Hi, I'd like us to design our own mini digital RC servo. It's for a large maker of model aircraft and small drones, about 10,000 a year. They go over our contract every year, and returns are what they hold against us: stripped gears, sloppy control surfaces, and servos binned because nobody could open them. So the gears have to survive full torque, and their service bench must be able to change them without soldering.

At 7.4 V I want 0.69 N m (7 kg cm) at stall and 0.08 s for 60° without load. The everyday load is a 29 N pull on a pushrod 10 mm from the output axis: a few seconds of moving, then holding. Stall only happens for moments. Travel is at least 55° each way, with under 1° of free play at the output. The receiver supplies 5.0 to 8.4 V and sends pulses of 800 to 2200 µs. It takes a three-pin plug at 2.54 mm, good for 3 A, on a 200 mm lead. They only fly in dry weather, so it needn't be sealed. Keep it under 25 g with its arm.

Their frames won't change. The opening is 23.4 x 12.4 mm, with a slot for the lead in one end, 6 mm wide and 1.5 mm deep. The mounting screws are M2 on 28.4 x 7.2 mm. You have 23 mm below the face it's screwed to, 16 mm above it including the arm and its screw, and 36 mm in length over the mounting flanges. Arms already in the field must fit, so the output has the usual 25-tooth, 5 mm spline and an M2 screw. We also supply one arm, for 1.2 mm wire at 7.5, 10 and 12.5 mm from the axis. How it's built and who makes what is up to you.

The designer's answer:

## What the pushrod asks

The everyday load is 29 N x 10 mm = 0.29 N m. Stall, 0.69 N m, is 69 N at the same hole and 92 N at the 7.5 mm one. The speed is 60° / 0.08 s = 750°/s, or 125 rpm. The rod pulls about 13 mm above the frame, so it also tips the servo on its flanges.

Heights below are from the underside. x runs from the middle towards the output.

## A 12 mm motor in a 12 mm case

The opening allows a case of 23 x 12 mm. I use a coreless motor, 12 mm across and 15 mm long, with 2.9 ohms and 29,400 rpm at 7.4 V. It stands upright at one end. The output and its potentiometer take the other end.

The motor gives 7.4 V / 3,079 rad/s = 2.40 mN m per ampere, so 5 mN m at a limit of 2.1 A. That also keeps the plug below its 3 A.

| Choice | Taken | Alternative | Why it loses |
|---|---|---|---|
| Motor's position | upright | lying | 15 mm of motor and 8.6 mm of potentiometer make 23.6 mm side by side; it also needs a right-angle mesh |
| Motor's size | 12 mm, open at both sides | 11.2 mm, with 0.4 mm walls | torque falls about with the diameter squared: 0.69 x 0.87 = 0.60 N m |
| Gear stages | four | three | about 6:1 each; a 60-tooth wheel of module 0.2 is 12.4 mm across |
| Gear axes | two pins, one of them shared | all in a row | the centres alone add up to 22.65 mm |
| Case | milled aluminium | moulded or die-cast | the wall behind the grooves is 0.33 mm |

## Four stages on two pins

The stages are 40/10, 47/11, 45/12 and 30/9, together 213.6. At 125 rpm the motor turns at 26,700. Its free 29,400 rpm leave 2,700 for the gears' drag. Without the limit it would stall at 6.1 mN m, so that drag may be 2,700 / 29,400 x 6.1 = 0.56 mN m at the motor. With 0.9 efficiency a mesh, 5 mN m x 213.6 x 0.65 = 0.69 N m.

The first and third wheels share pin B at x = 0, and the second turns on pin A at x = -5.8. No wheel is wider than 9.66 mm, in a gear room of 10 mm.

Pin A stands only 0.7 mm from the motor's axis, above its pinion. Moving it sideways doesn't help: the second wheel would touch the wall long before the pin cleared the pinion. So a bridge on the deck spans the pinion and holds pin A, and the second wheel is hollow and fits over it like a hat.

Force and tooth width set the materials. At stall the last mesh carries 0.69 / 0.0045 = 153 N. The upper wheel carries 0.23 N m / 4.5 mm = 51 N. Where one tooth carries that alone, its root sees 6 x 51 x 0.22 / (1.1 x 0.41²) = 364 MPa. Hard-drawn phosphor bronze yields at 500, so its roots would hold, but not its flanks: they would see about 1,850 MPa, against 1.8 x 500 = 900. Brass in the first mesh would see about 990, against 1.8 x 310 = 560.

So all eight gears are steel, case-hardened to 60 HRC, whose flanks are good for about 1.8 x 2,000 = 3,600 MPa. Near the pinions' roots, where one tooth carries all, the four meshes reach about 1,400, 1,900, 2,500 and 2,990. The last mesh is 2.4 mm wide for that reason: at 1.7 mm it would see 3,550. The weakest roots, the hat pinion's, see 6 x 51 x 0.23 / (1.1 x 0.336²) = 567 MPa, or about twice that with the notch, against 2,000. Pin B bends to about (166 x 3 x 2.7 + 54 x 3 x 0.7) / 5.7 / 0.17 = 1,500, against much the same limit.

Backlash matters most at the end of the train. It is 0.02 mm in the last mesh, or 0.25° at the output. The other three add about 0.17°.

## The output shaft's neck

The upper wheel overlaps the output gear, so the shaft is necked to let it in. With 0.05 mm of running gap, 2.4 mm is left. At stall, torsion is 16 x 690 / (π x 2.4³) = 254 MPa. The rod and the mesh together add about 360 MPa of bending, which makes some 570 MPa combined, or 620 with the rod in the 7.5 mm hole. The shaft is therefore one piece of 18CrNiMo7-6, case-hardened for its teeth over a core that yields at about 800 MPa. 42CrMo4, hardened through, would carry the neck more easily, at 1,400, but its flanks would start to yield at 1.8 x 1,400 = 2,500.

Two ball bearings carry it: 5 x 8 x 2 mm in the gear cover and 2 x 5 x 2.5 mm in the deck, 8.35 mm between centres. At stall, with the rod in the 7.5 mm hole, the upper one takes 92 x 14.05 / 8.35 = 155 N from the rod and 85 N from the mesh, 240 N if they line up. At the everyday load it is 85 N, close to the static rating. The lower one, with the arm turned round, takes up to 63 + 79 = 142 N at stall, and its rating is lower. Stall can dent both, so they must give way to bearings of a higher static rating, or to bronze bushes if the torque can spare their friction.

## A case that is also a heat sink

The everyday torque needs 2.1 mN m at the motor, so 0.87 A and 0.87² x 2.9 = 2.2 W in the winding. The motor is bonded into the aluminium body, and six grooves add to its surface. The controller works out the winding's heat and turns the power down in time.

The motor leaves no wall at the sides. Windows 3.4 mm wide remove what would be a feather edge.

An ear that tears in flight leaves the model without control, so the ears are 1.8 mm thick and reach below the deck's face. If one ear took all the tipping at stall, each of its screws would see up to 92 x 13.1 / 7.2 = 167 N. Acting 2.7 mm out on 6 mm of width, that bends its root to 140 MPa, against a yield of 276. At 1.3 mm it would be about 267. No groove runs above the motor, at the cost of a little cooling, as it would leave only 0.3 mm of deck under the gear recess. The ears and the 0.5 mm wall behind them are still to be tested.

## Pieces, materials and processes

| Piece | Material | Process, and what it asks |
|---|---|---|
| Body, two covers | 6061-T6 | milled from two sides, anodised; every bore is open to one side |
| Motor pinion | 16MnCr5 | metal-injection moulded, case-hardened with the bore masked, bore honed; one section throughout |
| Low wheel | 16MnCr5 | fine-blanked from 0.5 mm strip, case-hardened |
| Hat wheel, upper wheel | 16MnCr5 | metal-injection moulded, holes broached, case-hardened |
| Low and hat pinion | 16MnCr5 | metal-injection moulded with a stub, case-hardened |
| Upper pinion | 16MnCr5 | turned, hobbed, case-hardened |
| Output shaft | 18CrNiMo7-6 | turned, spline rolled, gear hobbed, case-hardened with the thread masked, ground, plated |
| Arm | PA6-GF30 | injection moulded, 1° of draft |
| Grommet | TPE | injection moulded; a slide forms the lead's slot |
| Board, film | FR4, PET | etched and placed; die-cut |

Each pinion on a pin has a toothed stub pressed into a matching hole in its wheel, so shape carries the torque as well as friction. The press is only 0.008 mm, as hard steel doesn't give like bronze, and each stub is ground to suit its hole. The motor pinion has only friction to hold it on its plain shaft, so its press is 0.01 mm, and its bore stays soft, to give instead of cracking. Even at 100 MPa it would hold 100 x 0.12 x π x 1² / 2 x 1.4 = 26 mN m, against the motor's 5; whether its 0.3 mm wall bears the pressing is to be tested. Motor, potentiometer, bearings, pins, screws and plug are bought. Ten thousand a year is enough to justify moulds and a blanking die.

## Board and wires

The board lies in the bottom cover on an insulating film, with 1.5 mm between it and the motor. Two motor wires and three potentiometer wires loop in a bay under the output, so the board can swing out for soldering. No wire crosses a moving joint. The potentiometer sits on the output shaft itself and so reads the shaft directly. The lead leaves low in the output end through the grommet.

## Assembly and changing gears

1. Press each pinion into its wheel, the motor pinion on the motor, and the upper bearing on the output shaft. Press the lower bearing and both pins into the body. Bond the motor in from below.
2. Drop on the low gear, then the hat gear.
3. Lower the output shaft and the upper gear together, as the wheel lies in the neck.
4. Bond the potentiometer in from below, over the shaft's flat.
5. Solder the board, lay it in the bottom cover with the grommet, and set the body on top.
6. Fit the gear cover and drive four long M1.2 screws from below. The arm and its screw come last.

For service, the arm comes off, the four screws come out and the gear cover lifts off both pins and the upper bearing. The shaft slides in its lower bearing, so all gears but the motor pinion lift out by hand. That one changes only with the motor, which is bonded and soldered. So the motor must be clamped and its two wires plugged in instead; the room and the heat path for that are still to be worked out. The same screws hold the bottom cover, which must be held on meanwhile. On return, the shaft's flat has to be lined up with the potentiometer.

## Check against the brief

| Target | Verdict |
|---|---|
| 0.69 N m, 0.08 s/60° at 7.4 V | torque only just reached by calculation, with no margin and only if each mesh keeps its 0.9, to be tested; speed reached only if the gears' drag stays under 0.56 mN m at the motor, to be tested; if torque falls short, the current limit must rise towards the motor's 2.55 A, and if speed does, the ratio must fall as well |
| 5.0 to 8.4 V | laid out for it, with 3.3 V logic and the motor held to 2.1 A, to be tested; at 5.0 V the motor draws 1.7 A at most, so stall falls to about 0.57 N m |
| 29 N at 10 mm, moving and holding | shaft and tooth roots don't yield, at about 0.29 / 0.69 x 570 = 240 MPa against 800; fatigue at the neck's 0.25 mm fillets to be worked out; flanks don't yield, at up to 1,940 MPa against 3,600, but the last two meshes, at about 1,620 and 1,940, pass the 1,500 or so that they would bear without end; their life must be worked out from the buyer's number of strokes, still to be asked for, and the gears widened if it's too short; ears, winding heat and bearing life to be tested |
| Gears survive stall | tooth roots met by calculation, at 2 x 567 = 1,130 MPa against 2,000; flanks too, at an estimated 3,550 x √(1.7 / 2.4) = 2,990 MPa in the last mesh, the hardest pressed, against about 3,600; all to be tested |
| Bearings at stall | missed: static rating passed by over two times; a weak spot, both to be replaced |
| Travel of 55° | met: 63°, set by the controller, with no mechanical stop |
| Free play under 1° | about 0.42° from the teeth; play in pins and bearings comes on top, to be added up and tested |
| Under 25 g | about 22 g, to be weighed |
| Opening and lead slot | case met: 23 x 12 mm; the grommet stands out 0.5 mm, in the slot, but the 1 mm wires must bend sharply to pass with it, to be tested |
| 23 mm below, 16 mm above | met: 19.9 and 15.5 mm |
| 36 mm over the flanges | met: 32.2 mm |
| Mounting screws, arm holes, plug, lead | met: 2.2 mm holes on 28.4 x 7.2 mm; 1.3 mm holes at 7.5, 10 and 12.5 mm; three pins at 2.54 mm for 3 A; 200 mm |
| Arms in the field, pulses | spline and controller are laid out for them; to be tested |
| Gears changed without soldering | missed for the motor pinion; met for the other seven gears |

## Still open

The model that follows doesn't have these yet, and they hold up its release:

- motor that unplugs
- output bearings that bear stall

design.py (build123d, millimetres) builds the pieces and their assembly, and ends with product, the parts list, where each made piece names the folder of its shop programs.

FILE: design.py
"""Mini digital servo, 23 x 12 x 27.7 mm, 0.69 N m: coreless motor, four spur stages, machined aluminium case."""
from collections import namedtuple
from math import acos, atan2, cos, degrees, pi, radians, sin, sqrt, tan

from build123d import *


COVER_ON = False  # False: opened, with gear cover, screws and arm lying beside it. True: closed, ready for use.

# ---- Axes, all upright on y = 0
MOTOR_X, PIN_A_X, PIN_B_X, OUTPUT_X = -5.1, -5.8, 0, 5.95
TRAVEL = 63

# ---- Case
LENGTH, WIDTH, HEIGHT, CORNER_R = 23, 12, 27.7, 0.8
SEAM_Z, TOP_Z = 4.4, 21.7
EDGE = 0.1
LEAD_IN, LEAD_IN_ANGLE, PIN_LEAD_IN = 0.3, 30, 0.15  # on seats and lips; at 45 degrees on holes for pins and screws
LEAD_IN_W = LEAD_IN * tan(radians(LEAD_IN_ANGLE))
EAR_SPAN, EAR_T, NOTCH_W, NOTCH_DEPTH = 32.2, 1.8, 2, 2.8
EAR_HOLE_D, EAR_PITCH = 2.2, (28.4, 7.2)  # for M2 mounting screws
SCREW_HOLE_D, SCREW_PITCH = 1.3, (21, 9.8)
GROOVES, GROOVE_W, GROOVE_PITCH, GROOVE_TOP_Z = 6, 0.9, 2.15, 16.85
CORE_R, CORE_W, CORE_END_X, CORE_CORNER, CORE_BLEND_R = 6.35, 10.2, 10.9, 1.6, 5  # the grooves' floor
WINDOW_W = 3.4
RECESS_L, RECESS_W, RECESS_CORNER, RECESS_R, DECK_Z = 22, 11, 2.45, 2.5, 20.2
BRIDGE_D, BRIDGE_Z, BRIDGE_CLEAR_R = 5.4, 22.8, 4.4  # carries pin A over the motor pinion
PINION_ROOM_D, PINION_ROOM_Z = 2.9, 21.1
PILOT_D, PILOT_L, PILOT_PLAY = 3, 1, 0.01  # reamed; centres the motor by its boss
PAD_D, PAD_H = 2.4, 0.1  # thrust pad under the low gear
BAY_X, BAY_L, BAY_W, BAY_R, BAY_Z = OUTPUT_X, 9, 9.2, 3.2, 13.6  # room for the wires
LIP_START_X, LIP_END_X, REGISTER_PLAY, GLUE_GAP = BAY_X - BAY_L / 2 + BAY_R, 9.6, 0.06, 0.04

# ---- Bottom cover
FLOOR_T, FOOT_CHAMFER, RELIEF_R, RELIEF_H = 1.1, 0.3, 1.5, 0.8
TRAY_L, TRAY_W, TRAY_R = 21.4, 10.2, 3.4
CAP_ROOM_D, CAP_ROOM_Z = 12.1, 3.5

# ---- Gear cover
COVER_H, COVER_CHAMFER = HEIGHT - TOP_Z, 0.5
ROOM_W, ROOM_H = 10, 4.3
COVER_LIP_H, COVER_LIP_L = 0.5, 20
BOSS_D, BOSS_WALL, BOSS_CHAMFER, SHAFT_HOLE_D = 9.8, 0.6, 0.3, 6
SOCKET_PLAY, END_PLAY, SEAT_PLAY = 0.02, 0.1, 0.01  # the cover slides over both pins and the upper bearing
COVER_PILOT_D, COVER_PILOT_L = 1.05, 4.6

# ---- Bought parts
MOTOR_D, MOTOR_L, MOTOR_Z, MOTOR_CAP_D, MOTOR_CAP_L, MOTOR_SHAFT_D = 12, 15, 18.6, 11.8, 0.9, 1
MOTOR_BOSS_L = 0.7
MOTOR_TAB = (4, 3.5, 0.6)  # x, y and length of the two solder tabs
Bearing = namedtuple("Bearing", "bore outside width ring balls")
UPPER_BEARING, LOWER_BEARING = Bearing(5, 8, 2, 0.4, 12), Bearing(2, 5, 2.5, 0.45, 7)  # 675ZZ, MR52ZZ: sized for the rated load; stall is no working load
BALL_D, SHIELD_T, SHIELD_SUNK, SHIELD_BEAD_W, SHIELD_BEAD_H = 1, 0.15, 0.15, 0.25, 0.1
JOURNAL_PRESS, JOURNAL_PLAY, SEAT_PRESS = 0.008, 0.005, 0.005
LOWER_SEAT_D, SHOULDER_D = LOWER_BEARING.outside - SEAT_PRESS, 4
UPPER_SEAT_D = UPPER_BEARING.outside + SEAT_PLAY
PIN_A_D, PIN_A_L, PIN_B_D, PIN_B_L, PIN_TOP_Z = 1, 5.7, 1.2, 8.3, 27.2
PINS = [(PIN_A_X, PIN_A_D, PIN_A_L), (PIN_B_X, PIN_B_D, PIN_B_L)]
POT_D, POT_H, POT_Z, POT_PEG_Y, POT_PEG_D, POT_PEG_L = 8.6, 4, 17.2, 3.5, 1.3, 0.8
POT_HUB_D, POT_FLOAT, POT_GRIP = 3.2, 0.1, 0.02  # its hollow acetal rotor grips the shaft's flat and floats in the case
POT_TAB = (-2.3, 1.5, 1)  # x, pitch and length of the three solder tabs
SCREW_D, SCREW_P, SCREW_L, SCREW_HEAD_D, SCREW_HEAD_H = 1.2, 0.25, 25, 2, 0.7
ARM_SCREW_D, ARM_SCREW_P, ARM_SCREW_L = 2, 0.4, 4  # set with thread lock
PLUG_L, PLUG_W, PLUG_H, PLUG_PITCH = 14, 7.9, 2.6, 2.54  # JR servo plug

# ---- Gears: 40/10 x 47/11 x 45/12 x 30/9 = 213.6. Teeth of module 0.2 are blanked, rolled or moulded, as no hob is so fine
# A mesh's backlash is what its two gears are thinned by: 0.04 or 0.03 in the fast stages, where the arm doesn't feel it, and 0.02 in the last.
Gear = namedtuple("Gear", "teeth module shift tip thinned angle", defaults=[20])
MOTOR_PINION = Gear(10, 0.2, 0.4, 2.5, 0.02)
LOW_WHEEL = Gear(40, 0.2, 0.1, 8.44, 0.02)
LOW_PINION = Gear(11, 0.2, 0.35, 2.72, 0.02)
HAT_WHEEL = Gear(47, 0.2, -0.35, 9.66, 0.02)
HAT_PINION = Gear(12, 0.2, 0.3, 2.92, 0.015)
UPPER_WHEEL = Gear(45, 0.2, 0.24, 9.4, 0.015)
UPPER_PINION = Gear(9, 0.3, 0.4, 3.5, 0.01)
OUTPUT_GEAR = Gear(30, 0.3, -0.05, 9.54, 0.01)
SPLINE = Gear(25, 0.2, -0.6, 4.96, 0.01, 30)  # mini servo spline, 25 teeth on 5 mm
ROOT_ROUND = 0.3  # height of the rounded root, in modules
RUNNING_PLAY, PIN_PLAY, PRESS = 0.05, 0.015, 0.008  # a light press, as both gears are hard
# Each pinion's teeth are ground down to a stub at one end, which is pressed into a broached hole in its wheel.
Stub = namedtuple("Stub", "outside pilot length")
LOW_STUB, HAT_STUB, UPPER_STUB = Stub(2.4, 2, 0.5), Stub(2.6, 2.2, 0.8), Stub(3.1, 2.4, 1.15)
MOTOR_PINION_Z, MOTOR_PINION_L, MOTOR_PINION_BORE = 19.4, 1.5, 0.99  # a press of 0.01 on the motor's plain shaft
LOW_Z, LOW_T, LOW_PINION_L = DECK_Z + PAD_H, 0.5, 1.5
HAT_Z, HAT_T, HAT_H, HAT_D, HAT_CHAMFER = 21, 0.6, 2.6, 7, 0.4
HAT_ROOM_D, HAT_ROOM_H, HAT_PINION_L = 5.8, 1.9, 3.1
UPPER_PINION_Z, UPPER_PINION_L, UPPER_T = LOW_Z + LOW_PINION_L, 4.1, 1.1
UPPER_Z = UPPER_PINION_Z + UPPER_PINION_L - UPPER_STUB.length

# ---- Output shaft, heights from its lower end
SHAFT_Z, SHAFT_L = 14.8, 17.7
LOWER_JOURNAL_D = LOWER_BEARING.bore - JOURNAL_PLAY  # slides into its bearing, so that the gears lift out by hand
UPPER_JOURNAL_D = UPPER_BEARING.bore + JOURNAL_PRESS
HUB_Z, HUB_D, HUB_CHAMFER = DECK_Z - SHAFT_Z, 3.2, 0.25
GEAR_Z, GEAR_T, GEAR_CHAMFER = 7.3, 2.4, 0.15
# The neck is as thick as the upper wheel lets it be: 570 MPa at stall, against about 800 in the core of the case-hardened shaft.
NECK_D = 2 * (OUTPUT_X - PIN_B_X - RUNNING_PLAY) - UPPER_WHEEL.tip
NECK_FILLET, COLLAR_Z, COLLAR_D, COLLAR_T = 0.25, 11.3, 5.5, 0.2
JOURNAL_Z = COLLAR_Z + COLLAR_T
RELIEF_Z, RELIEF_D = JOURNAL_Z + UPPER_BEARING.width, 4.2
SPLINE_L, SPLINE_CHAMFER = 2.8, 0.3
THREAD_L, TAP_DRILL_L, COUNTERSINK_D = 3.6, 4.4, 2.6
KEY_FLAT, KEY_L = 0.6, 2.7  # the flat under the lower bearing that turns the potentiometer
BOSS_H = SHAFT_Z + RELIEF_Z + END_PLAY - TOP_Z + BOSS_WALL

# ---- Board, film, grommet and wires
FILM_T, BOARD_L, BOARD_W, BOARD_T, BOARD_R = 0.2, 21.1, 9.9, 0.8, 3.3
BOARD_Z = FLOOR_T + FILM_T
BOARD_TOP = BOARD_Z + BOARD_T
LIP_Z = BOARD_TOP + 0.2
LEAD_PADS = [(6.2, y) for y in (-1.6, 0, 1.6)]  # minus, plus, signal
MOTOR_PADS = [(1.2, y) for y in (-3.7, 3.7)]
POT_PADS = [(OUTPUT_X + POT_TAB[0], k * POT_TAB[1]) for k in (-1, 0, 1)]
GROMMET_W, GROMMET_H, GROMMET_WAIST, GROMMET_FLANGE_W, GROMMET_FLANGE_T = 4.4, 2.2, 1, 5.4, 0.5
GROMMET_X, LEAD_Z = LENGTH / 2 - GROMMET_WAIST / 2, SEAM_Z - GROMMET_H / 2
LEAD_D, WIRE_D = 1, 0.6
GROMMET_SLOT = (3 * LEAD_D, 0.8 * LEAD_D)  # grips the lead
LOOP_X, LOOP_Z, LOOP_R = BAY_X, 8.2, 2.3  # the inner wires' slack, which lets the board swing out for soldering

# ---- Arm
ARM_HUB_D, ARM_H, ARM_WEB, ARM_T, ARM_TIP_D, ARM_DRAFT = 7.6, 3.9, 1.3, 1.6, 3.8, 1
ARM_HOLES, ARM_HOLE_D, ARM_SCREW_HOLE_D, ARM_FILLET = (7.5, 10, 12.5), 1.3, 2.2, 0.6
ARM_GRIP = 0.03  # the socket's gaps are so much narrower than the spline's teeth at its floor, and as much wider at its mouth: a thumb's push

ON_FACE = (Align.CENTER, Align.CENTER, Align.MIN)
UNDER_FACE = (Align.CENTER, Align.CENTER, Align.MAX)


def corners(pitch):
    return [(i * pitch[0] / 2, k * pitch[1] / 2) for i, k in ((-1, -1), (1, -1), (1, 1), (-1, 1))]


def polar(r, angle):
    return r * cos(angle), r * sin(angle)


def root_d(gear):
    return gear.module * (gear.teeth - 2.5 + 2 * gear.shift)


def flank(gear, foot, outer, thinned):
    """Radius and half angle of a tooth at five points of its involute, from the foot's radius to the outer diameter."""
    pressure = radians(gear.angle)
    base = gear.module * gear.teeth / 2 * cos(pressure)
    half = (pi / 2 + 2 * gear.shift * tan(pressure) - thinned / gear.module) / gear.teeth + tan(pressure) - pressure
    start = max(foot, base)
    radii = [start + (outer / 2 - start) * (k / 4) ** 1.5 for k in range(5)]
    return [(r, half - tan(acos(base / r)) + acos(base / r)) for r in radii]


def toothed(gear, inner=None, outer=None, thicker=0, root=ROOT_ROUND):
    """The face of a spur gear with rounded roots, and one tooth on +x."""
    inner, outer, pitch = inner or root_d(gear), outer or gear.tip, 2 * pi / gear.teeth
    foot = inner / 2 + root * gear.module
    side = flank(gear, foot, outer, gear.thinned - thicker)
    (start, wide), (tip, narrow) = side[0], side[-1]
    edges = []
    for middle in (k * pitch for k in range(gear.teeth)):
        for way in (-1, 1):
            edges.append(Edge.make_spline([Vector(polar(r, middle + way * a)) for r, a in side]))
            if start > foot + 1e-6:
                edges.append(Edge.make_line(polar(foot, middle + way * wide), polar(start, middle + way * wide)))
        edges.append(Edge.make_three_point_arc(*(polar(tip, middle + a) for a in (-narrow, 0, narrow))))
        edges.append(Edge.make_three_point_arc(polar(foot, middle + wide), polar(inner / 2, middle + pitch / 2), polar(foot, middle + pitch - wide)))
    face = Face(Wire(edges))
    return face if face.normal_at().Z > 0 else -face


def recess_corners(grown=0):
    """The gear recess is a rectangle whose corners are cut off to pass the case screws."""
    x, y, cut = RECESS_L / 2 + grown, RECESS_W / 2 + grown, RECESS_CORNER + grown * (2 - sqrt(2))
    half = [(x, y - cut), (x - cut, y), (cut - x, y), (-x, y - cut)]
    return half + [(-u, -v) for u, v in half]


def recess_face(grown=0):
    with BuildSketch(mode=Mode.PRIVATE) as recess:
        Polygon(*recess_corners(grown), align=None)
        fillet(recess.vertices(), RECESS_R + grown)
    return recess.sketch


def lead_in(d):
    """The cone that opens a bore's mouth at z = 0; the bore runs up."""
    return Solid.make_cone(d / 2 + LEAD_IN_W, d / 2, LEAD_IN)


def pin_lead_in(d):
    return Solid.make_cone(d / 2 + PIN_LEAD_IN, d / 2, PIN_LEAD_IN)


def groove_floor():
    """Corners of the grooves' floor round the output end."""
    y, x = CORE_W / 2, CORE_END_X
    return [(x - CORE_CORNER, -y), (x, CORE_CORNER - y), (x, y - CORE_CORNER), (x - CORE_CORNER, y)]


def make_body():
    recess = recess_face()
    with BuildPart() as body:
        with BuildSketch(Plane.XY.offset(SEAM_Z)):
            RectangleRounded(LENGTH, WIDTH, CORNER_R)
        extrude(amount=TOP_Z - SEAM_Z)
        # Ears
        with BuildSketch(Plane.XY.offset(TOP_Z)):
            RectangleRounded(EAR_SPAN, WIDTH, CORNER_R)
            with GridLocations(EAR_SPAN, 0, 2, 1):
                SlotOverall(2 * NOTCH_DEPTH, NOTCH_W, mode=Mode.SUBTRACT)
        extrude(amount=-EAR_T)
        with Locations(Plane.XY.offset(TOP_Z)):
            with Locations(*corners(EAR_PITCH)):
                Hole(EAR_HOLE_D / 2, EAR_T)
            with Locations(*corners(SCREW_PITCH)):
                Hole(SCREW_HOLE_D / 2)
        # Gear recess
        with BuildSketch(Plane.XY.offset(DECK_Z)):
            add(recess)
        extrude(amount=TOP_Z - DECK_Z, mode=Mode.SUBTRACT)
        chamfer(body.faces().sort_by(Axis.Z)[-1].edges(), EDGE)
        # Bridge for pin A and pad for the low gear
        with BuildSketch(Plane.XY.offset(DECK_Z)):
            with Locations((PIN_A_X, 0)):
                Circle(BRIDGE_D / 2)
            with Locations((PIN_B_X, 0)):
                Circle(BRIDGE_CLEAR_R, mode=Mode.SUBTRACT)
        extrude(amount=BRIDGE_Z - DECK_Z)
        with Locations((PIN_B_X, 0, DECK_Z)):
            Cylinder(PAD_D / 2, PAD_H, align=ON_FACE)
        # Cooling grooves follow the motor's bore; none runs above it, where the ears need the deck
        for k in range(GROOVES):
            with BuildSketch(mode=Mode.PRIVATE) as core:
                with Locations((MOTOR_X, 0)):
                    Circle(CORE_R)
                Polygon((MOTOR_X, -CORE_W / 2), *groove_floor(), (MOTOR_X, CORE_W / 2), align=None)
                fillet(core.vertices().filter_by_position(Axis.X, MOTOR_X, MOTOR_X + CORE_R), CORE_BLEND_R)
            with BuildSketch(Plane.XY.offset(GROOVE_TOP_Z - k * GROOVE_PITCH)):
                Rectangle(EAR_SPAN, 2 * WIDTH)
                add(core.sketch, mode=Mode.SUBTRACT)
            extrude(amount=GROOVE_W, mode=Mode.SUBTRACT)
        # Two lips register the bottom cover
        with BuildSketch(Plane.XY.offset(SEAM_Z)):
            RectangleRounded(TRAY_L - REGISTER_PLAY, TRAY_W - REGISTER_PLAY, TRAY_R - REGISTER_PLAY / 2)
        extrude(amount=LIP_Z + LEAD_IN - SEAM_Z)
        extrude(body.faces().sort_by(Axis.Z)[0], LEAD_IN, taper=LEAD_IN_ANGLE)
        with Locations((LIP_START_X - LENGTH / 2, 0), (LIP_END_X + LENGTH / 2, 0)):
            Box(LENGTH, WIDTH, SEAM_Z, align=ON_FACE, mode=Mode.SUBTRACT)
        # Bay, and the potentiometer's pocket with its peg hole
        with BuildSketch():
            with Locations((BAY_X, 0)):
                RectangleRounded(BAY_L, BAY_W, BAY_R)
        extrude(amount=BAY_Z, mode=Mode.SUBTRACT)
        with Locations((OUTPUT_X, 0)):
            Cylinder((POT_D + GLUE_GAP) / 2, POT_Z, align=ON_FACE, mode=Mode.SUBTRACT)
        with Locations((OUTPUT_X, 0, BAY_Z)):
            add(lead_in(POT_D + GLUE_GAP), mode=Mode.SUBTRACT)
        with Locations((OUTPUT_X, POT_PEG_Y)):
            Cylinder(POT_PEG_D / 2, POT_Z + POT_PEG_L + EDGE, align=ON_FACE, mode=Mode.SUBTRACT)
        # Motor bore, its two windows, its pilot and the room for its pinion
        with Locations((MOTOR_X, 0)):
            Cylinder((MOTOR_D + GLUE_GAP) / 2, MOTOR_Z, align=ON_FACE, mode=Mode.SUBTRACT)
            Box(WINDOW_W, 2 * WIDTH, MOTOR_Z, align=ON_FACE, mode=Mode.SUBTRACT)
            Cylinder(PILOT_D / 2, MOTOR_Z + PILOT_L, align=ON_FACE, mode=Mode.SUBTRACT)
            Cylinder(PINION_ROOM_D / 2, PINION_ROOM_Z, align=ON_FACE, mode=Mode.SUBTRACT)
        with Locations((MOTOR_X, 0, SEAM_Z)):
            add(lead_in(MOTOR_D + GLUE_GAP), mode=Mode.SUBTRACT)
        # Bearing seat and pin sockets
        with Locations((OUTPUT_X, 0, DECK_Z)):
            CounterBoreHole(SHOULDER_D / 2, LOWER_SEAT_D / 2, LOWER_BEARING.width, DECK_Z - BAY_Z)
            add(lead_in(LOWER_SEAT_D), rotation=(180, 0, 0), mode=Mode.SUBTRACT)
        for (x, d, length), mouth in zip(PINS, (BRIDGE_Z, LOW_Z)):
            with Locations((x, 0, mouth)):
                CounterSinkHole(d / 2, d / 2 + PIN_LEAD_IN, mouth + length - PIN_TOP_Z, 90)
    return body.part


def make_bottom_cover():
    with BuildPart() as cover:
        with BuildSketch():
            RectangleRounded(LENGTH, WIDTH, CORNER_R)
        extrude(amount=SEAM_Z)
        chamfer(cover.faces().sort_by(Axis.Z)[0].edges(), FOOT_CHAMFER)
        chamfer(cover.faces().sort_by(Axis.Z)[-1].edges(), EDGE)
        # Reliefs for the screw heads
        with BuildSketch():
            with Locations(*corners([p + 2 * RELIEF_R for p in SCREW_PITCH])):
                RectangleRounded(4 * RELIEF_R, 4 * RELIEF_R, RELIEF_R)
        extrude(amount=RELIEF_H, mode=Mode.SUBTRACT)
        with Locations(*corners(SCREW_PITCH)):
            Hole(SCREW_HOLE_D / 2)
        # Tray for the board
        with BuildSketch(Plane.XY.offset(FLOOR_T)):
            RectangleRounded(TRAY_L, TRAY_W, TRAY_R)
        extrude(amount=SEAM_Z, mode=Mode.SUBTRACT)
        # Room for the motor's brush cap, where the windows end
        with Locations((MOTOR_X, 0, CAP_ROOM_Z)):
            Cylinder(CAP_ROOM_D / 2, SEAM_Z, align=ON_FACE, mode=Mode.SUBTRACT)
            Box(WINDOW_W, 2 * WIDTH, SEAM_Z, align=ON_FACE, mode=Mode.SUBTRACT)
        # Notch for the grommet
        with Locations((GROMMET_X, 0, SEAM_Z)):
            Box(4 * GROMMET_WAIST, GROMMET_W, GROMMET_H, align=UNDER_FACE, mode=Mode.SUBTRACT)
    return cover.part


def make_gear_cover():
    lips = recess_face(-REGISTER_PLAY / 2)
    with BuildPart() as cover:
        with BuildSketch():
            RectangleRounded(LENGTH, WIDTH, CORNER_R)
        extrude(amount=COVER_H)
        chamfer(cover.faces().sort_by(Axis.Z)[-1].edges(), COVER_CHAMFER)
        with Locations((OUTPUT_X, 0)):
            Cylinder(BOSS_D / 2, BOSS_H, align=ON_FACE)
        chamfer(cover.faces().sort_by(Axis.Z)[-1].edges(), BOSS_CHAMFER)
        # Lips that register in the gear recess
        extrude(lips, LEAD_IN - COVER_LIP_H)
        extrude(cover.faces().sort_by(Axis.Z)[0], LEAD_IN, taper=LEAD_IN_ANGLE)
        with GridLocations(COVER_LIP_L + LENGTH, 0, 2, 1):
            Box(LENGTH, WIDTH, COVER_H, align=UNDER_FACE, mode=Mode.SUBTRACT)
        # Gear room, bearing seat and pin sockets
        with BuildSketch(Plane.XY.offset(ROOM_H)):
            SlotCenterToCenter(2 * OUTPUT_X, ROOM_W)
        extrude(amount=-COVER_H, mode=Mode.SUBTRACT)
        with Locations((OUTPUT_X, 0)):
            Cylinder(UPPER_SEAT_D / 2, BOSS_H - BOSS_WALL, align=ON_FACE, mode=Mode.SUBTRACT)
            Hole(SHAFT_HOLE_D / 2)
        with Locations((OUTPUT_X, 0, ROOM_H)):
            add(lead_in(UPPER_SEAT_D), mode=Mode.SUBTRACT)
        for x, d, _ in PINS:
            with Locations((x, 0, ROOM_H)):
                Cylinder((d + SOCKET_PLAY) / 2, PIN_TOP_Z + END_PLAY - TOP_Z - ROOM_H, align=ON_FACE, mode=Mode.SUBTRACT)
                add(pin_lead_in(d + SOCKET_PLAY), mode=Mode.SUBTRACT)
        # Holes for the case screws
        with Locations(*corners(SCREW_PITCH)):
            Cylinder(COVER_PILOT_D / 2, COVER_PILOT_L, align=ON_FACE, mode=Mode.SUBTRACT)
            add(pin_lead_in(COVER_PILOT_D), mode=Mode.SUBTRACT)
    return cover.part


def stub_hole(pinion, stub):
    return toothed(pinion, stub.pilot, stub.outside - PRESS, root=0)


def flat_wheel(gear, thickness, pinion, stub):
    teeth, hole = toothed(gear), stub_hole(pinion, stub)
    with BuildPart() as wheel:
        extrude(teeth, thickness)
        extrude(hole, thickness, mode=Mode.SUBTRACT)
    return wheel.part


def stub_pinion(gear, length, stub, stub_z, pin_d):
    teeth = toothed(gear)
    with BuildPart() as pinion:
        extrude(teeth, length)
        with BuildSketch(Plane.XY.offset(stub_z)):
            Circle(gear.tip)
            Circle(stub.outside / 2, mode=Mode.SUBTRACT)
        extrude(amount=stub.length, mode=Mode.SUBTRACT)
        Hole((pin_d + PIN_PLAY) / 2)
        add(pin_lead_in(pin_d + PIN_PLAY), mode=Mode.SUBTRACT)
    return pinion.part


def make_motor_pinion():
    teeth = toothed(MOTOR_PINION)
    with BuildPart() as pinion:
        extrude(teeth, MOTOR_PINION_L)
        Hole(MOTOR_PINION_BORE / 2)
    return pinion.part


def make_low_wheel():
    return flat_wheel(LOW_WHEEL, LOW_T, LOW_PINION, LOW_STUB)


def make_low_pinion():
    return stub_pinion(LOW_PINION, LOW_PINION_L, LOW_STUB, 0, PIN_B_D)


def make_hat_wheel():
    teeth, hole = toothed(HAT_WHEEL), stub_hole(HAT_PINION, HAT_STUB)
    with BuildPart() as wheel:
        extrude(teeth, HAT_T)
        Cylinder(HAT_D / 2, HAT_H, align=ON_FACE)
        chamfer(wheel.faces().sort_by(Axis.Z)[-1].edges(), HAT_CHAMFER)
        Cylinder(HAT_ROOM_D / 2, HAT_ROOM_H, align=ON_FACE, mode=Mode.SUBTRACT)  # covers the bridge
        extrude(hole, HAT_H, mode=Mode.SUBTRACT)
    return wheel.part


def make_hat_pinion():
    return stub_pinion(HAT_PINION, HAT_PINION_L, HAT_STUB, 0, PIN_A_D)


def make_upper_wheel():
    return flat_wheel(UPPER_WHEEL, UPPER_T, UPPER_PINION, UPPER_STUB)


def make_upper_pinion():
    return stub_pinion(UPPER_PINION, UPPER_PINION_L, UPPER_STUB, UPPER_PINION_L - UPPER_STUB.length, PIN_B_D)


def shaft_outline():
    """Radius and height of the output shaft's blank, from its lower end up."""
    low, high, gear, spline = LOWER_JOURNAL_D / 2, UPPER_JOURNAL_D / 2, OUTPUT_GEAR.tip / 2, SPLINE.tip / 2
    gear_top, spline_z = GEAR_Z + GEAR_T, SHAFT_L - SPLINE_L
    return [(low - LEAD_IN_W, 0), (low, LEAD_IN), (low, HUB_Z), (HUB_D / 2 - HUB_CHAMFER, HUB_Z), (HUB_D / 2, HUB_Z + HUB_CHAMFER), (HUB_D / 2, GEAR_Z),
            (gear, GEAR_Z), (gear, gear_top - GEAR_CHAMFER), (gear - GEAR_CHAMFER, gear_top),
            (NECK_D / 2, gear_top), (NECK_D / 2, COLLAR_Z), (COLLAR_D / 2, COLLAR_Z), (COLLAR_D / 2, JOURNAL_Z),
            (high, JOURNAL_Z), (high, RELIEF_Z - LEAD_IN), (high - LEAD_IN_W, RELIEF_Z), (RELIEF_D / 2, RELIEF_Z), (RELIEF_D / 2, spline_z),
            (spline, spline_z), (spline, SHAFT_L - SPLINE_CHAMFER), (spline - SPLINE_CHAMFER, SHAFT_L)]


def make_output_shaft():
    cuts = [(toothed(gear, outer=gear.tip + 0.02), z, length) for gear, z, length in ((OUTPUT_GEAR, GEAR_Z, GEAR_T), (SPLINE, SHAFT_L - SPLINE_L, SPLINE_L))]
    with BuildPart() as shaft:
        with BuildSketch(Plane.XZ) as section:
            Polygon((0, 0), *shaft_outline(), (0, SHAFT_L), align=None)
            fillet(section.vertices().filter_by_position(Axis.Y, GEAR_Z + GEAR_T, COLLAR_Z).group_by(Axis.X)[0], NECK_FILLET)
        revolve(axis=Axis.Z)
        # Tooth gaps of the gear and the spline
        for teeth, z, length in cuts:
            with BuildSketch(Plane.XY.offset(z)):
                Circle(OUTPUT_GEAR.tip)
                add(teeth, mode=Mode.SUBTRACT)
            extrude(amount=length, mode=Mode.SUBTRACT)
        # M2 thread for the arm's screw
        with Locations((0, 0, SHAFT_L)):
            CounterSinkHole(ARM_SCREW_D / 2, COUNTERSINK_D / 2, THREAD_L, 90)
            Hole((ARM_SCREW_D - ARM_SCREW_P) / 2, TAP_DRILL_L)
        # Flat for the potentiometer
        with Locations((KEY_FLAT, 0)):
            Box(HUB_D, HUB_D, KEY_L, align=(Align.MIN, Align.CENTER, Align.MIN), mode=Mode.SUBTRACT)
    return shaft.part


def board_blank(thickness):
    with BuildPart() as blank:
        with BuildSketch():
            RectangleRounded(BOARD_L, BOARD_W, BOARD_R)
        extrude(amount=thickness)
    return blank.part


def make_board():
    return board_blank(BOARD_T)


def make_film():
    return board_blank(FILM_T)


def make_grommet():
    with BuildPart() as grommet:
        Box(GROMMET_WAIST, GROMMET_W, GROMMET_H)
        with GridLocations(GROMMET_WAIST + GROMMET_FLANGE_T, 0, 2, 1):
            Box(GROMMET_FLANGE_T, GROMMET_FLANGE_W, GROMMET_H)
        with BuildSketch(Plane.YZ):
            SlotOverall(*GROMMET_SLOT)
        extrude(amount=GROMMET_W, both=True, mode=Mode.SUBTRACT)
    return grommet.part


def make_arm():
    """Its flat outer face is z = 0; the socket takes the 25-tooth spline."""
    floor, mouth = (Pos(0, 0, z) * toothed(SPLINE, root_d(SPLINE) + RUNNING_PLAY, SPLINE.tip + RUNNING_PLAY, play)
                    for z, play in ((ARM_WEB, -ARM_GRIP), (ARM_H, ARM_GRIP)))
    with BuildPart() as arm:
        with BuildSketch():
            Circle(ARM_HUB_D / 2)
        extrude(amount=ARM_H, taper=ARM_DRAFT)
        with BuildSketch():
            Polygon((0, -ARM_HUB_D / 2.5), (ARM_HOLES[-1], -ARM_TIP_D / 2), (ARM_HOLES[-1], ARM_TIP_D / 2), (0, ARM_HUB_D / 2.5), align=None)
            with Locations((ARM_HOLES[-1], 0)):
                Circle(ARM_TIP_D / 2)
        extrude(amount=ARM_T, taper=ARM_DRAFT)
        fillet(arm.edges(Select.NEW).filter_by(lambda edge: edge.center().Z > ARM_T / 4), ARM_FILLET)
        loft([floor, mouth], ruled=True, mode=Mode.SUBTRACT)
        with Locations((0, 0, ARM_H)):
            Cone(root_d(SPLINE) / 2 - EDGE, SPLINE.tip / 2 + EDGE, 2 * SPLINE_CHAMFER, align=UNDER_FACE, mode=Mode.SUBTRACT)
        Hole(ARM_SCREW_HOLE_D / 2)
        with Locations(*[(r, 0) for r in ARM_HOLES]):
            Hole(ARM_HOLE_D / 2)
    return arm.part


def turned(*outline):
    with BuildPart() as part:
        with BuildSketch(Plane.XZ):
            Polygon(*outline, align=None)
        revolve(axis=Axis.Z)
    return part.part


def make_motor_can():
    """Steel can with its front bush and the fixed tubular magnet; z = 0 is the front face."""
    r, end, bore = MOTOR_D / 2, MOTOR_CAP_L - MOTOR_L, (MOTOR_SHAFT_D + RUNNING_PLAY) / 2
    boss, top = (PILOT_D - PILOT_PLAY) / 2, MOTOR_BOSS_L
    with BuildPart() as can:
        add(turned((bore, top), (boss - EDGE, top), (boss, top - EDGE), (boss, 0), (r, 0), (r, end), (r - 0.7, end),
                   (r - 0.7, -0.8), (4.4, -0.8), (4.4, -12), (bore, -12)))
        fillet(can.edges().filter_by(GeomType.CIRCLE).group_by(SortBy.RADIUS)[-1].sort_by(Axis.Z)[-1], 0.5)
    return can.part


def make_motor_cap():
    """Brush cap with two solder tabs."""
    x, y, length = MOTOR_TAB
    with BuildPart() as cap:
        with Locations((0, 0, -MOTOR_L)):
            Cylinder(MOTOR_CAP_D / 2, MOTOR_CAP_L, align=ON_FACE)
            with Locations((x, -y), (x, y)):
                Box(0.3, 1, length, align=UNDER_FACE)
    return cap.part


def make_motor_rotor():
    """Shaft, commutator and bell coil."""
    r, end, tip = MOTOR_SHAFT_D / 2, MOTOR_CAP_L - MOTOR_L, MOTOR_PINION_Z + MOTOR_PINION_L - MOTOR_Z
    return turned((0, tip), (r - EDGE, tip), (r, tip - EDGE), (r, -12.1), (1, -12.1), (1, -12.4), (4.6, -12.4), (4.6, -1.3),
                  (5.1, -1.3), (5.1, -13), (1, -13), (1, end + 0.05), (0, end + 0.05))


def make_pot_case():
    """z = 0 is the face that bears under the deck."""
    x, pitch, length = POT_TAB
    with BuildPart() as case:
        Cylinder(POT_D / 2, POT_H, align=UNDER_FACE)
        chamfer(case.faces().sort_by(Axis.Z)[-1].edges(), 0.3)
        with Locations((0, 0, -1)):
            Cylinder(3.3, 1.6, align=UNDER_FACE, mode=Mode.SUBTRACT)
        Hole(POT_HUB_D / 2 + POT_FLOAT)
        with Locations((0, POT_PEG_Y)):
            Cylinder((POT_PEG_D - 2 * RUNNING_PLAY) / 2, POT_PEG_L, align=ON_FACE)
        with Locations(*[(x, k * pitch, -POT_H) for k in (-1, 0, 1)]):
            Box(0.3, 0.9, length, align=UNDER_FACE)
    return case.part


def make_pot_rotor():
    """Wiper disc on a hollow hub, with a D-hole and a funnel that leads the shaft's flat in."""
    hub, low, flat = POT_HUB_D / 2, EDGE - POT_H, KEY_FLAT - POT_GRIP
    with BuildPart() as rotor:
        add(turned((0, -EDGE), (hub, -EDGE), (hub, -1.05), (3, -1.05), (3, -2.55), (hub, -2.55), (hub, low), (0, low)))
        with BuildSketch():
            Circle((LOWER_JOURNAL_D - POT_GRIP) / 2)
            split(bisect_by=Plane.YZ.offset(flat), keep=Keep.BOTTOM)
        extrude(amount=-POT_H, mode=Mode.SUBTRACT)
        with Locations((0, 0, -EDGE)):
            Cone(flat - EDGE, hub - LEAD_IN, hub - LEAD_IN - flat, align=UNDER_FACE, mode=Mode.SUBTRACT)
    return rotor.part


def inner_ring(b):
    r = b.bore / 2
    with BuildPart() as ring:
        add(turned((r + EDGE, 0), (r + b.ring, 0), (r + b.ring, b.width), (r + EDGE, b.width), (r, b.width - EDGE), (r, EDGE)))
        with Locations((0, 0, b.width / 2)):
            Torus((b.bore + b.outside) / 4, (BALL_D + SOCKET_PLAY) / 2, mode=Mode.SUBTRACT)
    return ring.part


def outer_ring(b):
    # Balls and two sunk shields with rolled rims are one with the ring, and the cage is left out
    r, rim, gap = b.outside / 2, b.outside / 2 - b.ring, b.bore / 2 + b.ring + RUNNING_PLAY
    bead, crown = rim - SHIELD_BEAD_W, SHIELD_SUNK - SHIELD_BEAD_H
    lower = [(rim, SHIELD_SUNK + SHIELD_T), (gap, SHIELD_SUNK + SHIELD_T), (gap, SHIELD_SUNK), (bead, SHIELD_SUNK), (bead, crown), (rim, crown),
             (rim, 0), (r - SHIELD_SUNK, 0), (r, SHIELD_SUNK)]
    with BuildPart() as ring:
        add(turned(*lower, *[(x, b.width - z) for x, z in reversed(lower)]))
        with Locations((0, 0, b.width / 2)), PolarLocations((b.bore + b.outside) / 4, b.balls):
            Sphere(BALL_D / 2)
    return ring.part


def make_upper_bearing_inner():
    return inner_ring(UPPER_BEARING)


def make_upper_bearing_outer():
    return outer_ring(UPPER_BEARING)


def make_lower_bearing_inner():
    return inner_ring(LOWER_BEARING)


def make_lower_bearing_outer():
    return outer_ring(LOWER_BEARING)


def dowel(d, length):
    with BuildPart() as pin:
        Cylinder((d + SEAT_PRESS) / 2, length, align=ON_FACE)  # m6
        chamfer(pin.edges().filter_by(GeomType.CIRCLE), d / 10)
    return pin.part


def make_pin_a():
    return dowel(PIN_A_D, PIN_A_L)


def make_pin_b():
    return dowel(PIN_B_D, PIN_B_L)


def pan_screw(d, length, head_d, head_h):
    with BuildPart() as screw:
        Cylinder(head_d / 2, head_h, align=ON_FACE)
        fillet(screw.faces().sort_by(Axis.Z)[-1].edges(), head_h / 2)
        Cylinder(d / 2, length, align=UNDER_FACE)
        chamfer(screw.faces().sort_by(Axis.Z)[0].edges(), d / 8)
        with Locations((0, 0, head_h)):
            for turn in (0, 90):
                Box(d, d / 4, 0.6 * head_h, rotation=(0, 0, turn), align=UNDER_FACE, mode=Mode.SUBTRACT)
    return screw.part


def make_case_screw():
    return pan_screw(SCREW_D, SCREW_L, SCREW_HEAD_D, SCREW_HEAD_H)


def make_arm_screw():
    return pan_screw(ARM_SCREW_D, ARM_SCREW_L, 4, 1.6)


def make_plug():
    """The wires enter at x = 0; two bevelled edges key it."""
    with BuildPart() as plug:
        Box(PLUG_L, PLUG_W, PLUG_H, align=(Align.MIN, Align.CENTER, Align.MIN))
        chamfer(plug.edges().filter_by(Axis.X).group_by(Axis.Z)[-1], 0.6)
        for x, size, depth in ((0, 1.6, 3), (PLUG_L, 1, 6)):
            with Locations((x, 0, PLUG_H / 2)), GridLocations(0, PLUG_PITCH, 1, 3):
                Box(2 * depth, size, size, mode=Mode.SUBTRACT)
        with Locations((0.6 * PLUG_L, 0, PLUG_H)), GridLocations(0, PLUG_PITCH, 1, 3):
            Box(3, 1.4, 0.4, align=UNDER_FACE, mode=Mode.SUBTRACT)
    return plug.part


BENCH = Rot(0, 0, -27)
COIL_AT, COIL_R, COIL_TURNS, COIL_PITCH = (6.3, 20), 4.7, 6, 1.1
PLUG_AT = BENCH * Location((6.3, 30.5, 0), (0, 0, 90))
SCREWS_LIE_AT = [(0.2, 24), (1.4, 49.4), (11.2, 49.4), (12.4, 24)]  # their heads


def lying(part, x, y, turn):
    """The place of a part that lies on the bench."""
    return BENCH * Pos(x, y, -(turn * part).bounding_box().min.Z) * turn


def lead_wire(k):
    """Wire -1, 0 or 1 of the flat lead: from its pad through the grommet, on edge round the corner, down the coil and into the plug."""
    x, y = LEAD_PADS[k + 1]
    side, bend, outside, eighths = k * LEAD_D, 3 * LEAD_D, GROMMET_X + GROMMET_WAIST / 2 + GROMMET_FLANGE_T, 8 * COIL_TURNS + 1
    way = [((x, y, BOARD_TOP + LEAD_D / 2), (1, 0, 0)), ((2 * GROMMET_X - outside, side, LEAD_Z), (1, 0, 0)), ((outside, side, LEAD_Z), (1, 0, 0))]
    for turn, rise in ((45, 10), (90, 25)):
        place = Pos(outside, bend, LEAD_Z + rise / 20) * Rot(0, 0, turn) * Pos(0, -bend) * Rot(0, -rise, 0) * Rot(turn, 0, 0)
        way.append(((place * Pos(0, side)).position, Plane(place).x_dir + Vector(0, 0, k / 4 * (turn < 90))))
    for eighth in (*range(0, eighths, 2), eighths):
        place = BENCH * Pos(*COIL_AT, LEAD_D / 2 + (eighths - eighth) * COIL_PITCH / 8) * Rot(0, 0, 45 * eighth)
        way.append(((place * Pos(COIL_R - side, 0)).position, Plane(place).y_dir))
    way.append(((PLUG_AT * Pos(-bend, k * (PLUG_PITCH + LEAD_D) / 2 - 0.6, LEAD_D / 2)).position, Plane(PLUG_AT).x_dir))
    way.append(((PLUG_AT * Pos(0, k * PLUG_PITCH, PLUG_H / 2)).position, Plane(PLUG_AT).x_dir))
    return way


def motor_wire(k):
    """From its tab under the wall into the bay, round a loop and back to its pad."""
    x, y = MOTOR_PADS[k]
    way = 1 if y > 0 else -1
    out, z = y - way * (WIRE_D + 0.2), LOOP_Z - 2
    return [((MOTOR_X + MOTOR_TAB[0] + 0.15, way * MOTOR_TAB[1], MOTOR_Z - MOTOR_L - MOTOR_TAB[2] / 2), (1, 0, 0)),
            ((LOOP_X - LOOP_R - 1, out, z - LOOP_R), (1, 0, 0)), ((LOOP_X, out, z - LOOP_R), (1, 0, 0)), ((LOOP_X + LOOP_R, out, z), (0, 0, 1)),
            ((LOOP_X, (out + y) / 2, z + LOOP_R), (-1, 0, 0)), ((LOOP_X - LOOP_R, y, z), (0, 0, -1)), ((x, y, BOARD_TOP + WIRE_D / 2), (-1, 0, -0.3))]


def pot_wire(k):
    """From its tab round a loop in the bay, and down to its pad."""
    x, y = POT_PADS[k]
    loop = [((LOOP_X - LOOP_R * cos(a), y + WIRE_D * (a - pi) / 5, LOOP_Z - LOOP_R * sin(a)), (sin(a), 0, -cos(a))) for a in (n * pi / 2 for n in range(5))]
    return [((OUTPUT_X + POT_TAB[0], y, POT_Z - POT_H - POT_TAB[2]), (0, 0, -1)), *loop, ((x, y, BOARD_TOP), (0, 0, -1))]


def cable(d, colour, way):
    return {"d": d, "finish": f"{colour} plastic", "through": [["frame", [round(v, 2) for v in at], [round(v, 3) for v in to]] for at, to in way]}

if __name__ == "__main__":
    gear_cover, case_screw, arm, arm_screw = make_gear_cover(), make_case_screw(), make_arm(), make_arm_screw()
    motor_at, pot_at = Pos(MOTOR_X, 0, MOTOR_Z), Pos(OUTPUT_X, 0, POT_Z)
    lower_at, upper_at = Pos(OUTPUT_X, 0, DECK_Z - LOWER_BEARING.width), Pos(OUTPUT_X, 0, SHAFT_Z + JOURNAL_Z)
    output_turn, motor_turn = Rot(0, 0, 180 / OUTPUT_GEAR.teeth), Rot(0, 0, 180 / MOTOR_PINION.teeth)  # a gap faces the mating tooth
    arm_z = SHAFT_Z + SHAFT_L + ARM_WEB
    if COVER_ON:
        cover_at = Pos(0, 0, TOP_Z)
        screws_at = [Pos(x, y, RELIEF_H) * Rot(180, 0, 0) for x, y in corners(SCREW_PITCH)]
        arm_at = Pos(OUTPUT_X, 0, arm_z) * output_turn * Rot(180, 0, 0)
        arm_screw_at = Pos(OUTPUT_X, 0, arm_z)
    else:
        lean = degrees(atan2((SCREW_HEAD_D - SCREW_D) / 2, SCREW_L))
        cover_at = lying(gear_cover, -7, 18.5, Rot(0, 0, -90))
        screws_at = [lying(case_screw, x, y, Rot(0, 0, 180 * (y > SCREW_L)) * Rot(90 - lean, 0, 0)) for x, y in SCREWS_LIE_AT]
        arm_at = lying(arm, 6.3, 48.8, Rot(0, 0, 90))
        arm_screw_at = lying(arm_screw, -4, 33, Rot(180, 0, 0))

    assembly = Compound(children=[
        Pos(0, 0, 0) * make_bottom_cover(),  # Bottom cover-1
        Pos(0, 0, 0) * make_body(),  # Body-1
        Pos(0, 0, FLOOR_T) * make_film(),  # Film-1
        Pos(0, 0, BOARD_Z) * make_board(),  # Board-1
        Pos(GROMMET_X, 0, LEAD_Z) * make_grommet(),  # Grommet-1
        PLUG_AT * make_plug(),  # Plug-1
        motor_at * make_motor_can(),  # Motor can-1
        motor_at * make_motor_cap(),  # Motor cap-1
        motor_at * make_motor_rotor(),  # Motor rotor-1
        Pos(MOTOR_X, 0, MOTOR_PINION_Z) * motor_turn * make_motor_pinion(),  # Motor pinion-1
        pot_at * make_pot_case(),  # Pot case-1
        pot_at * output_turn * make_pot_rotor(),  # Pot rotor-1
        lower_at * make_lower_bearing_outer(),  # Lower bearing outer-1
        lower_at * make_lower_bearing_inner(),  # Lower bearing inner-1
        Pos(PIN_A_X, 0, PIN_TOP_Z - PIN_A_L) * make_pin_a(),  # Pin A-1
        Pos(PIN_B_X, 0, PIN_TOP_Z - PIN_B_L) * make_pin_b(),  # Pin B-1
        Pos(PIN_B_X, 0, LOW_Z) * make_low_wheel(),  # Low wheel-1
        Pos(PIN_B_X, 0, LOW_Z) * make_low_pinion(),  # Low pinion-1
        Pos(PIN_A_X, 0, HAT_Z) * make_hat_wheel(),  # Hat wheel-1
        Pos(PIN_A_X, 0, BRIDGE_Z) * make_hat_pinion(),  # Hat pinion-1
        Pos(PIN_B_X, 0, UPPER_Z) * make_upper_wheel(),  # Upper wheel-1
        Pos(PIN_B_X, 0, UPPER_PINION_Z) * make_upper_pinion(),  # Upper pinion-1
        Pos(OUTPUT_X, 0, SHAFT_Z) * output_turn * make_output_shaft(),  # Output shaft-1
        upper_at * make_upper_bearing_inner(),  # Upper bearing inner-1
        upper_at * make_upper_bearing_outer(),  # Upper bearing outer-1
        cover_at * gear_cover,  # Gear cover-1
        *[place * case_screw for place in screws_at],  # Case screw
        arm_at * arm,  # Arm-1
        arm_screw_at * arm_screw,  # Arm screw-1
    ])

    ALUMINIUM, STEEL = "aluminium 6061-T6", "case-hardening steel 16MnCr5"
    ANODISED = "#c9cacd anodised aluminium"
    MOTOR = "coreless DC motor 1215, 7.4 V, 2.9 ohm, 29400 rpm, 5 mN m at 2.1 A"
    POT = "hollow-rotor servo potentiometer 5 kohm, 220 degrees, without end stops"
    UPPER, LOWER = "ball bearing 675ZZ 5x8x2", "ball bearing MR52ZZ 2x5x2.5"
    UP, DOWN = [0, 0, 1], [0, 0, -1]
    SCREWS = [f"Case screw-{k}" for k in (1, 2, 3, 4)]

    def made(name, material, finish, **more):
        return {name: {"folder": name.lower().replace(" ", "_"), "material": material, "finish": finish, **more}}

    def hinge(name, x, z, **more):
        return {"name": name, "type": "hinge", "on": "frame", "moves": name, "at": [x, 0, z], "axis": UP, **more}

    def mesh(follows, drive, pinion, wheel, between):
        return {"follows": follows, "drive": drive, "ratio": -wheel.teeth / pinion.teeth, "between": between}

    def put(copies, way, travel):
        return {"put": copies, "from": way, "travel": travel}

    def pressed(group, wheel, pinion, way):
        return {"group": group, "steps": [{"put": [wheel]}, put([pinion], way, 5)]}

    product = {
        "name": "Mini digital servo, 7 kg cm",
        "yearly": 10000,
        "pieces": {
            **made("Body", ALUMINIUM, ANODISED),
            **made("Bottom cover", ALUMINIUM, ANODISED),
            **made("Gear cover", ALUMINIUM, ANODISED),
            **made("Motor pinion", STEEL, "blackened steel"),
            **made("Low wheel", STEEL, "steel"),
            **made("Hat wheel", STEEL, "steel"),
            **made("Upper wheel", STEEL, "steel"),
            **made("Low pinion", STEEL, "blackened steel"),
            **made("Hat pinion", STEEL, "blackened steel"),
            **made("Upper pinion", STEEL, "blackened steel"),
            **made("Output shaft", "case-hardening steel 18CrNiMo7-6", "nickel"),
            **made("Board", "FR4", "green"),
            **made("Film", "PET", "white plastic"),
            **made("Grommet", "TPE", "black rubber"),
            **made("Arm", "PA6-GF30", "black plastic"),
            "Motor can": {"bought": MOTOR, "material": "steel", "finish": "chrome", "grams": 5.9},
            "Motor cap": {"bought": MOTOR, "material": "PBT-GF30", "finish": "black plastic", "grams": 0.3},
            "Motor rotor": {"bought": MOTOR, "material": "copper", "finish": "copper", "grams": 0.8},
            "Pot case": {"bought": POT, "material": "PBT-GF30", "finish": "blue plastic", "grams": 0.4},
            "Pot rotor": {"bought": POT, "material": "acetal (POM)", "finish": "white plastic", "grams": 0.08},
            "Upper bearing inner": {"bought": UPPER, "material": "steel", "finish": "chrome", "grams": 0.1},
            "Upper bearing outer": {"bought": UPPER, "material": "steel", "finish": "chrome", "grams": 0.18},
            "Lower bearing inner": {"bought": LOWER, "material": "steel", "finish": "chrome", "grams": 0.06},
            "Lower bearing outer": {"bought": LOWER, "material": "steel", "finish": "chrome", "grams": 0.14},
            "Pin A": {"bought": f"hardened ground pin {PIN_A_D} m6 x {PIN_A_L}, 60 HRC", "material": "bearing steel 100Cr6", "finish": "steel", "grams": 0.03},
            "Pin B": {"bought": f"hardened ground pin {PIN_B_D} m6 x {PIN_B_L}, 60 HRC", "material": "bearing steel 100Cr6", "finish": "steel", "grams": 0.07},
            "Case screw": {"bought": f"thread-forming pan head screw M{SCREW_D}x{SCREW_L} with locking patch", "material": "steel", "finish": "zinc steel", "grams": 0.2,
                           "threads": [{"male": True, "d": SCREW_D, "pitch": -SCREW_P, "from": [0, 0, 5 - SCREW_L], "to": [0, 0, -SCREW_L]}]},
            "Arm screw": {"bought": f"ISO7045 M{ARM_SCREW_D}x{ARM_SCREW_L}"},
            "Plug": {"bought": "JR servo plug, 3 pins at 2.54 mm, 8.4 V DC 3 A, crimped on a 200 mm lead",
                     "material": "PA6", "finish": "black plastic", "grams": 0.5},
        },
        "bodies": {
            "frame": ["Bottom cover-1", "Body-1"],
            "output": ["Output shaft-1", "Upper bearing inner-1", "Lower bearing inner-1", "Pot rotor-1",
                       *(["Arm-1", "Arm screw-1"] if COVER_ON else [])],
            "upper gear": ["Upper wheel-1", "Upper pinion-1"],
            "hat gear": ["Hat wheel-1", "Hat pinion-1"],
            "low gear": ["Low wheel-1", "Low pinion-1"],
            "rotor": ["Motor rotor-1", "Motor pinion-1"],
        },
        "joins": [
            # The film is adhesive on both sides
            ["Film-1", "Bottom cover-1", "glue"],
            ["Board-1", "Film-1", "glue"],
            ["Motor can-1", "Body-1", "glue"],
            ["Pot case-1", "Body-1", "glue"],
            # The pins are only a light push fit: in use the gear cover traps them
            ["Pin A-1", "Body-1", "press"],
            ["Pin B-1", "Body-1", "press"],
            ["Lower bearing outer-1", "Body-1", "press"],
            ["Upper bearing inner-1", "Output shaft-1", "press"],
            ["Pot rotor-1", "Output shaft-1", "press"],
            ["Motor pinion-1", "Motor rotor-1", "press"],
            ["Low pinion-1", "Low wheel-1", "press"],
            ["Hat pinion-1", "Hat wheel-1", "press"],
            ["Upper pinion-1", "Upper wheel-1", "press"],
            ["Arm-1", "Output shaft-1", "press"] if COVER_ON else ["Body-1", "Bottom cover-1", "rests"],  # in use the four case screws clamp the case
        ],
        "joints": [
            # The range is the controller's; there is no stop. In use the gear cover also carries the upper bearing and both pins
            hinge("output", OUTPUT_X, DECK_Z, range=[-TRAVEL, TRAVEL]),
            hinge("upper gear", PIN_B_X, UPPER_Z),
            hinge("hat gear", PIN_A_X, BRIDGE_Z),  # stands on the bridge, with END_PLAY under the gear cover
            hinge("low gear", PIN_B_X, LOW_Z),
            hinge("rotor", MOTOR_X, MOTOR_Z),
        ],
        # Teeth and pins run in grease, which is not drawn
        "couples": [
            mesh("upper gear", "output", UPPER_PINION, OUTPUT_GEAR, ["Upper pinion-1", "Output shaft-1"]),
            mesh("hat gear", "upper gear", HAT_PINION, UPPER_WHEEL, ["Hat pinion-1", "Upper wheel-1"]),
            mesh("low gear", "hat gear", LOW_PINION, HAT_WHEEL, ["Low pinion-1", "Hat wheel-1"]),
            mesh("rotor", "low gear", MOTOR_PINION, LOW_WHEEL, ["Motor pinion-1", "Low wheel-1"]),
        ],
        # 5 mN m x 213.6 x 0.65 = 0.69 N m at the current limit; 29400 rpm, less 2700 for the gears' drag, over 213.6 is 750 degrees a second
        # Rated torque takes 0.87 A and 2.2 W while it moves, and 0.45 A and 0.6 W to hold, when the gears' friction helps.
        "drives": [{"joint": "output", "by": ["Motor can-1", "Motor rotor-1"], "rated": 0.29, "peak": 0.69, "speed": 750, "brake": False}],
        # The rated load is a pull of 3 kg square to the arm, at its middle hole; it is not a weight that the servo carries
        "tools": [{"on": "Arm-1" if COVER_ON else "Output shaft-1", "at": [OUTPUT_X + ARM_HOLES[1], 0, arm_z], "payload_kg": 3}],
        # Supply: 5.0 to 8.4 V from the receiver, 2.1 A at most, by plug (3 A) and lead (black, red) to J1.
        # Logic: 3.3 V, 10 mA, from the regulator U2.
        # Command: pulses of 800 to 2200 us by the white wire to J1, then to the controller U1.
        # Motor: interlocked H-bridge Q1 to Q4 (5 A), which also brakes, by two wires from M1. U1 limits it to 2.1 A by the shunt R9.
        # Overload: from that current and its own sensor under the motor U1 works out the winding's heat, and turns the power down in time.
        # Position: potentiometer across 3.3 V, by three wires from RV1, its wiper to U1's converter.
        # There is no brake, fan or stop button: without supply or pulses the bridge is off.
        "cables": [
            *[cable(LEAD_D, colour, lead_wire(k)) for k, colour in ((-1, "black"), (0, "red"), (1, "white"))],
            *[cable(WIRE_D, colour, motor_wire(k)) for k, colour in enumerate(("blue", "red"))],
            *[cable(WIRE_D, colour, pot_wire(k)) for k, colour in enumerate(("black", "yellow", "red"))],
        ],
        "order": [
            {"group": "motor", "steps": [{"put": ["Motor can-1", "Motor cap-1", "Motor rotor-1"]}, put(["Motor pinion-1"], UP, 4)]},
            pressed("low gear", "Low wheel-1", "Low pinion-1", UP),
            pressed("hat gear", "Hat wheel-1", "Hat pinion-1", UP),
            pressed("upper gear", "Upper wheel-1", "Upper pinion-1", DOWN),
            # The upper wheel lies in the shaft's neck, so the two are lowered together, one in each gripper
            {"group": "last stage", "steps": [
                {"put": ["Output shaft-1"]},
                put(["Upper bearing inner-1", "Upper bearing outer-1"], UP, 8),
                put(["@upper gear"], [-1, 0, 0], 6)]},
            # Motor and potentiometer go in with their wires on. The potentiometer comes last, when the shaft's flat shows through its rotor
            {"group": "case", "steps": [
                {"put": ["Body-1"]},
                put(["Lower bearing outer-1", "Lower bearing inner-1"], UP, 8),
                put(["Pin A-1", "Pin B-1"], UP, 8),
                put(["@motor"], DOWN, 22),
                put(["@low gear"], UP, 8),
                put(["@hat gear"], UP, 8),
                put(["@last stage"], UP, 13),
                put(["Pot case-1", "Pot rotor-1"], DOWN, 20)]},
            {"put": ["Bottom cover-1"]},
            put(["Film-1"], UP, 6),
            # The eight wires are soldered to the board before it is laid in; the lead comes with its grommet on
            put(["Board-1"], UP, 6),
            put(["Grommet-1"], UP, 6),
            put(["Plug-1"], UP, 6),
            put(["@case"], UP, 8),
            put(["Gear cover-1"], UP, 12),
            *[put([screw], DOWN if COVER_ON else UP, SCREW_L + 2) for screw in SCREWS],
            put(["Arm-1"], UP, 6),
            put(["Arm screw-1"], UP, 6),
        ],
        "show": [
            {"move": {"output": TRAVEL}, "seconds": 1.5},
            {"move": {"output": -TRAVEL}, "seconds": 2.5},
            {"move": {"output": TRAVEL / 3}, "seconds": 1.3},
            {"move": {"output": 0}, "seconds": 0.7},
        ],
        "beside": [] if COVER_ON else ["Gear cover-1", *SCREWS, "Arm-1", "Arm screw-1"],
        "spec": {"grams": 22, "volts": 7.4, "watts": 16, "loads": [
            {"joint": "output", "newton_metres": 0.69},
            *([{"on": "Arm-1", "newtons": 29, "way": [0, 1, 0], "at": [OUTPUT_X + ARM_HOLES[1], 0, arm_z]}] if COVER_ON else [])]},
    }
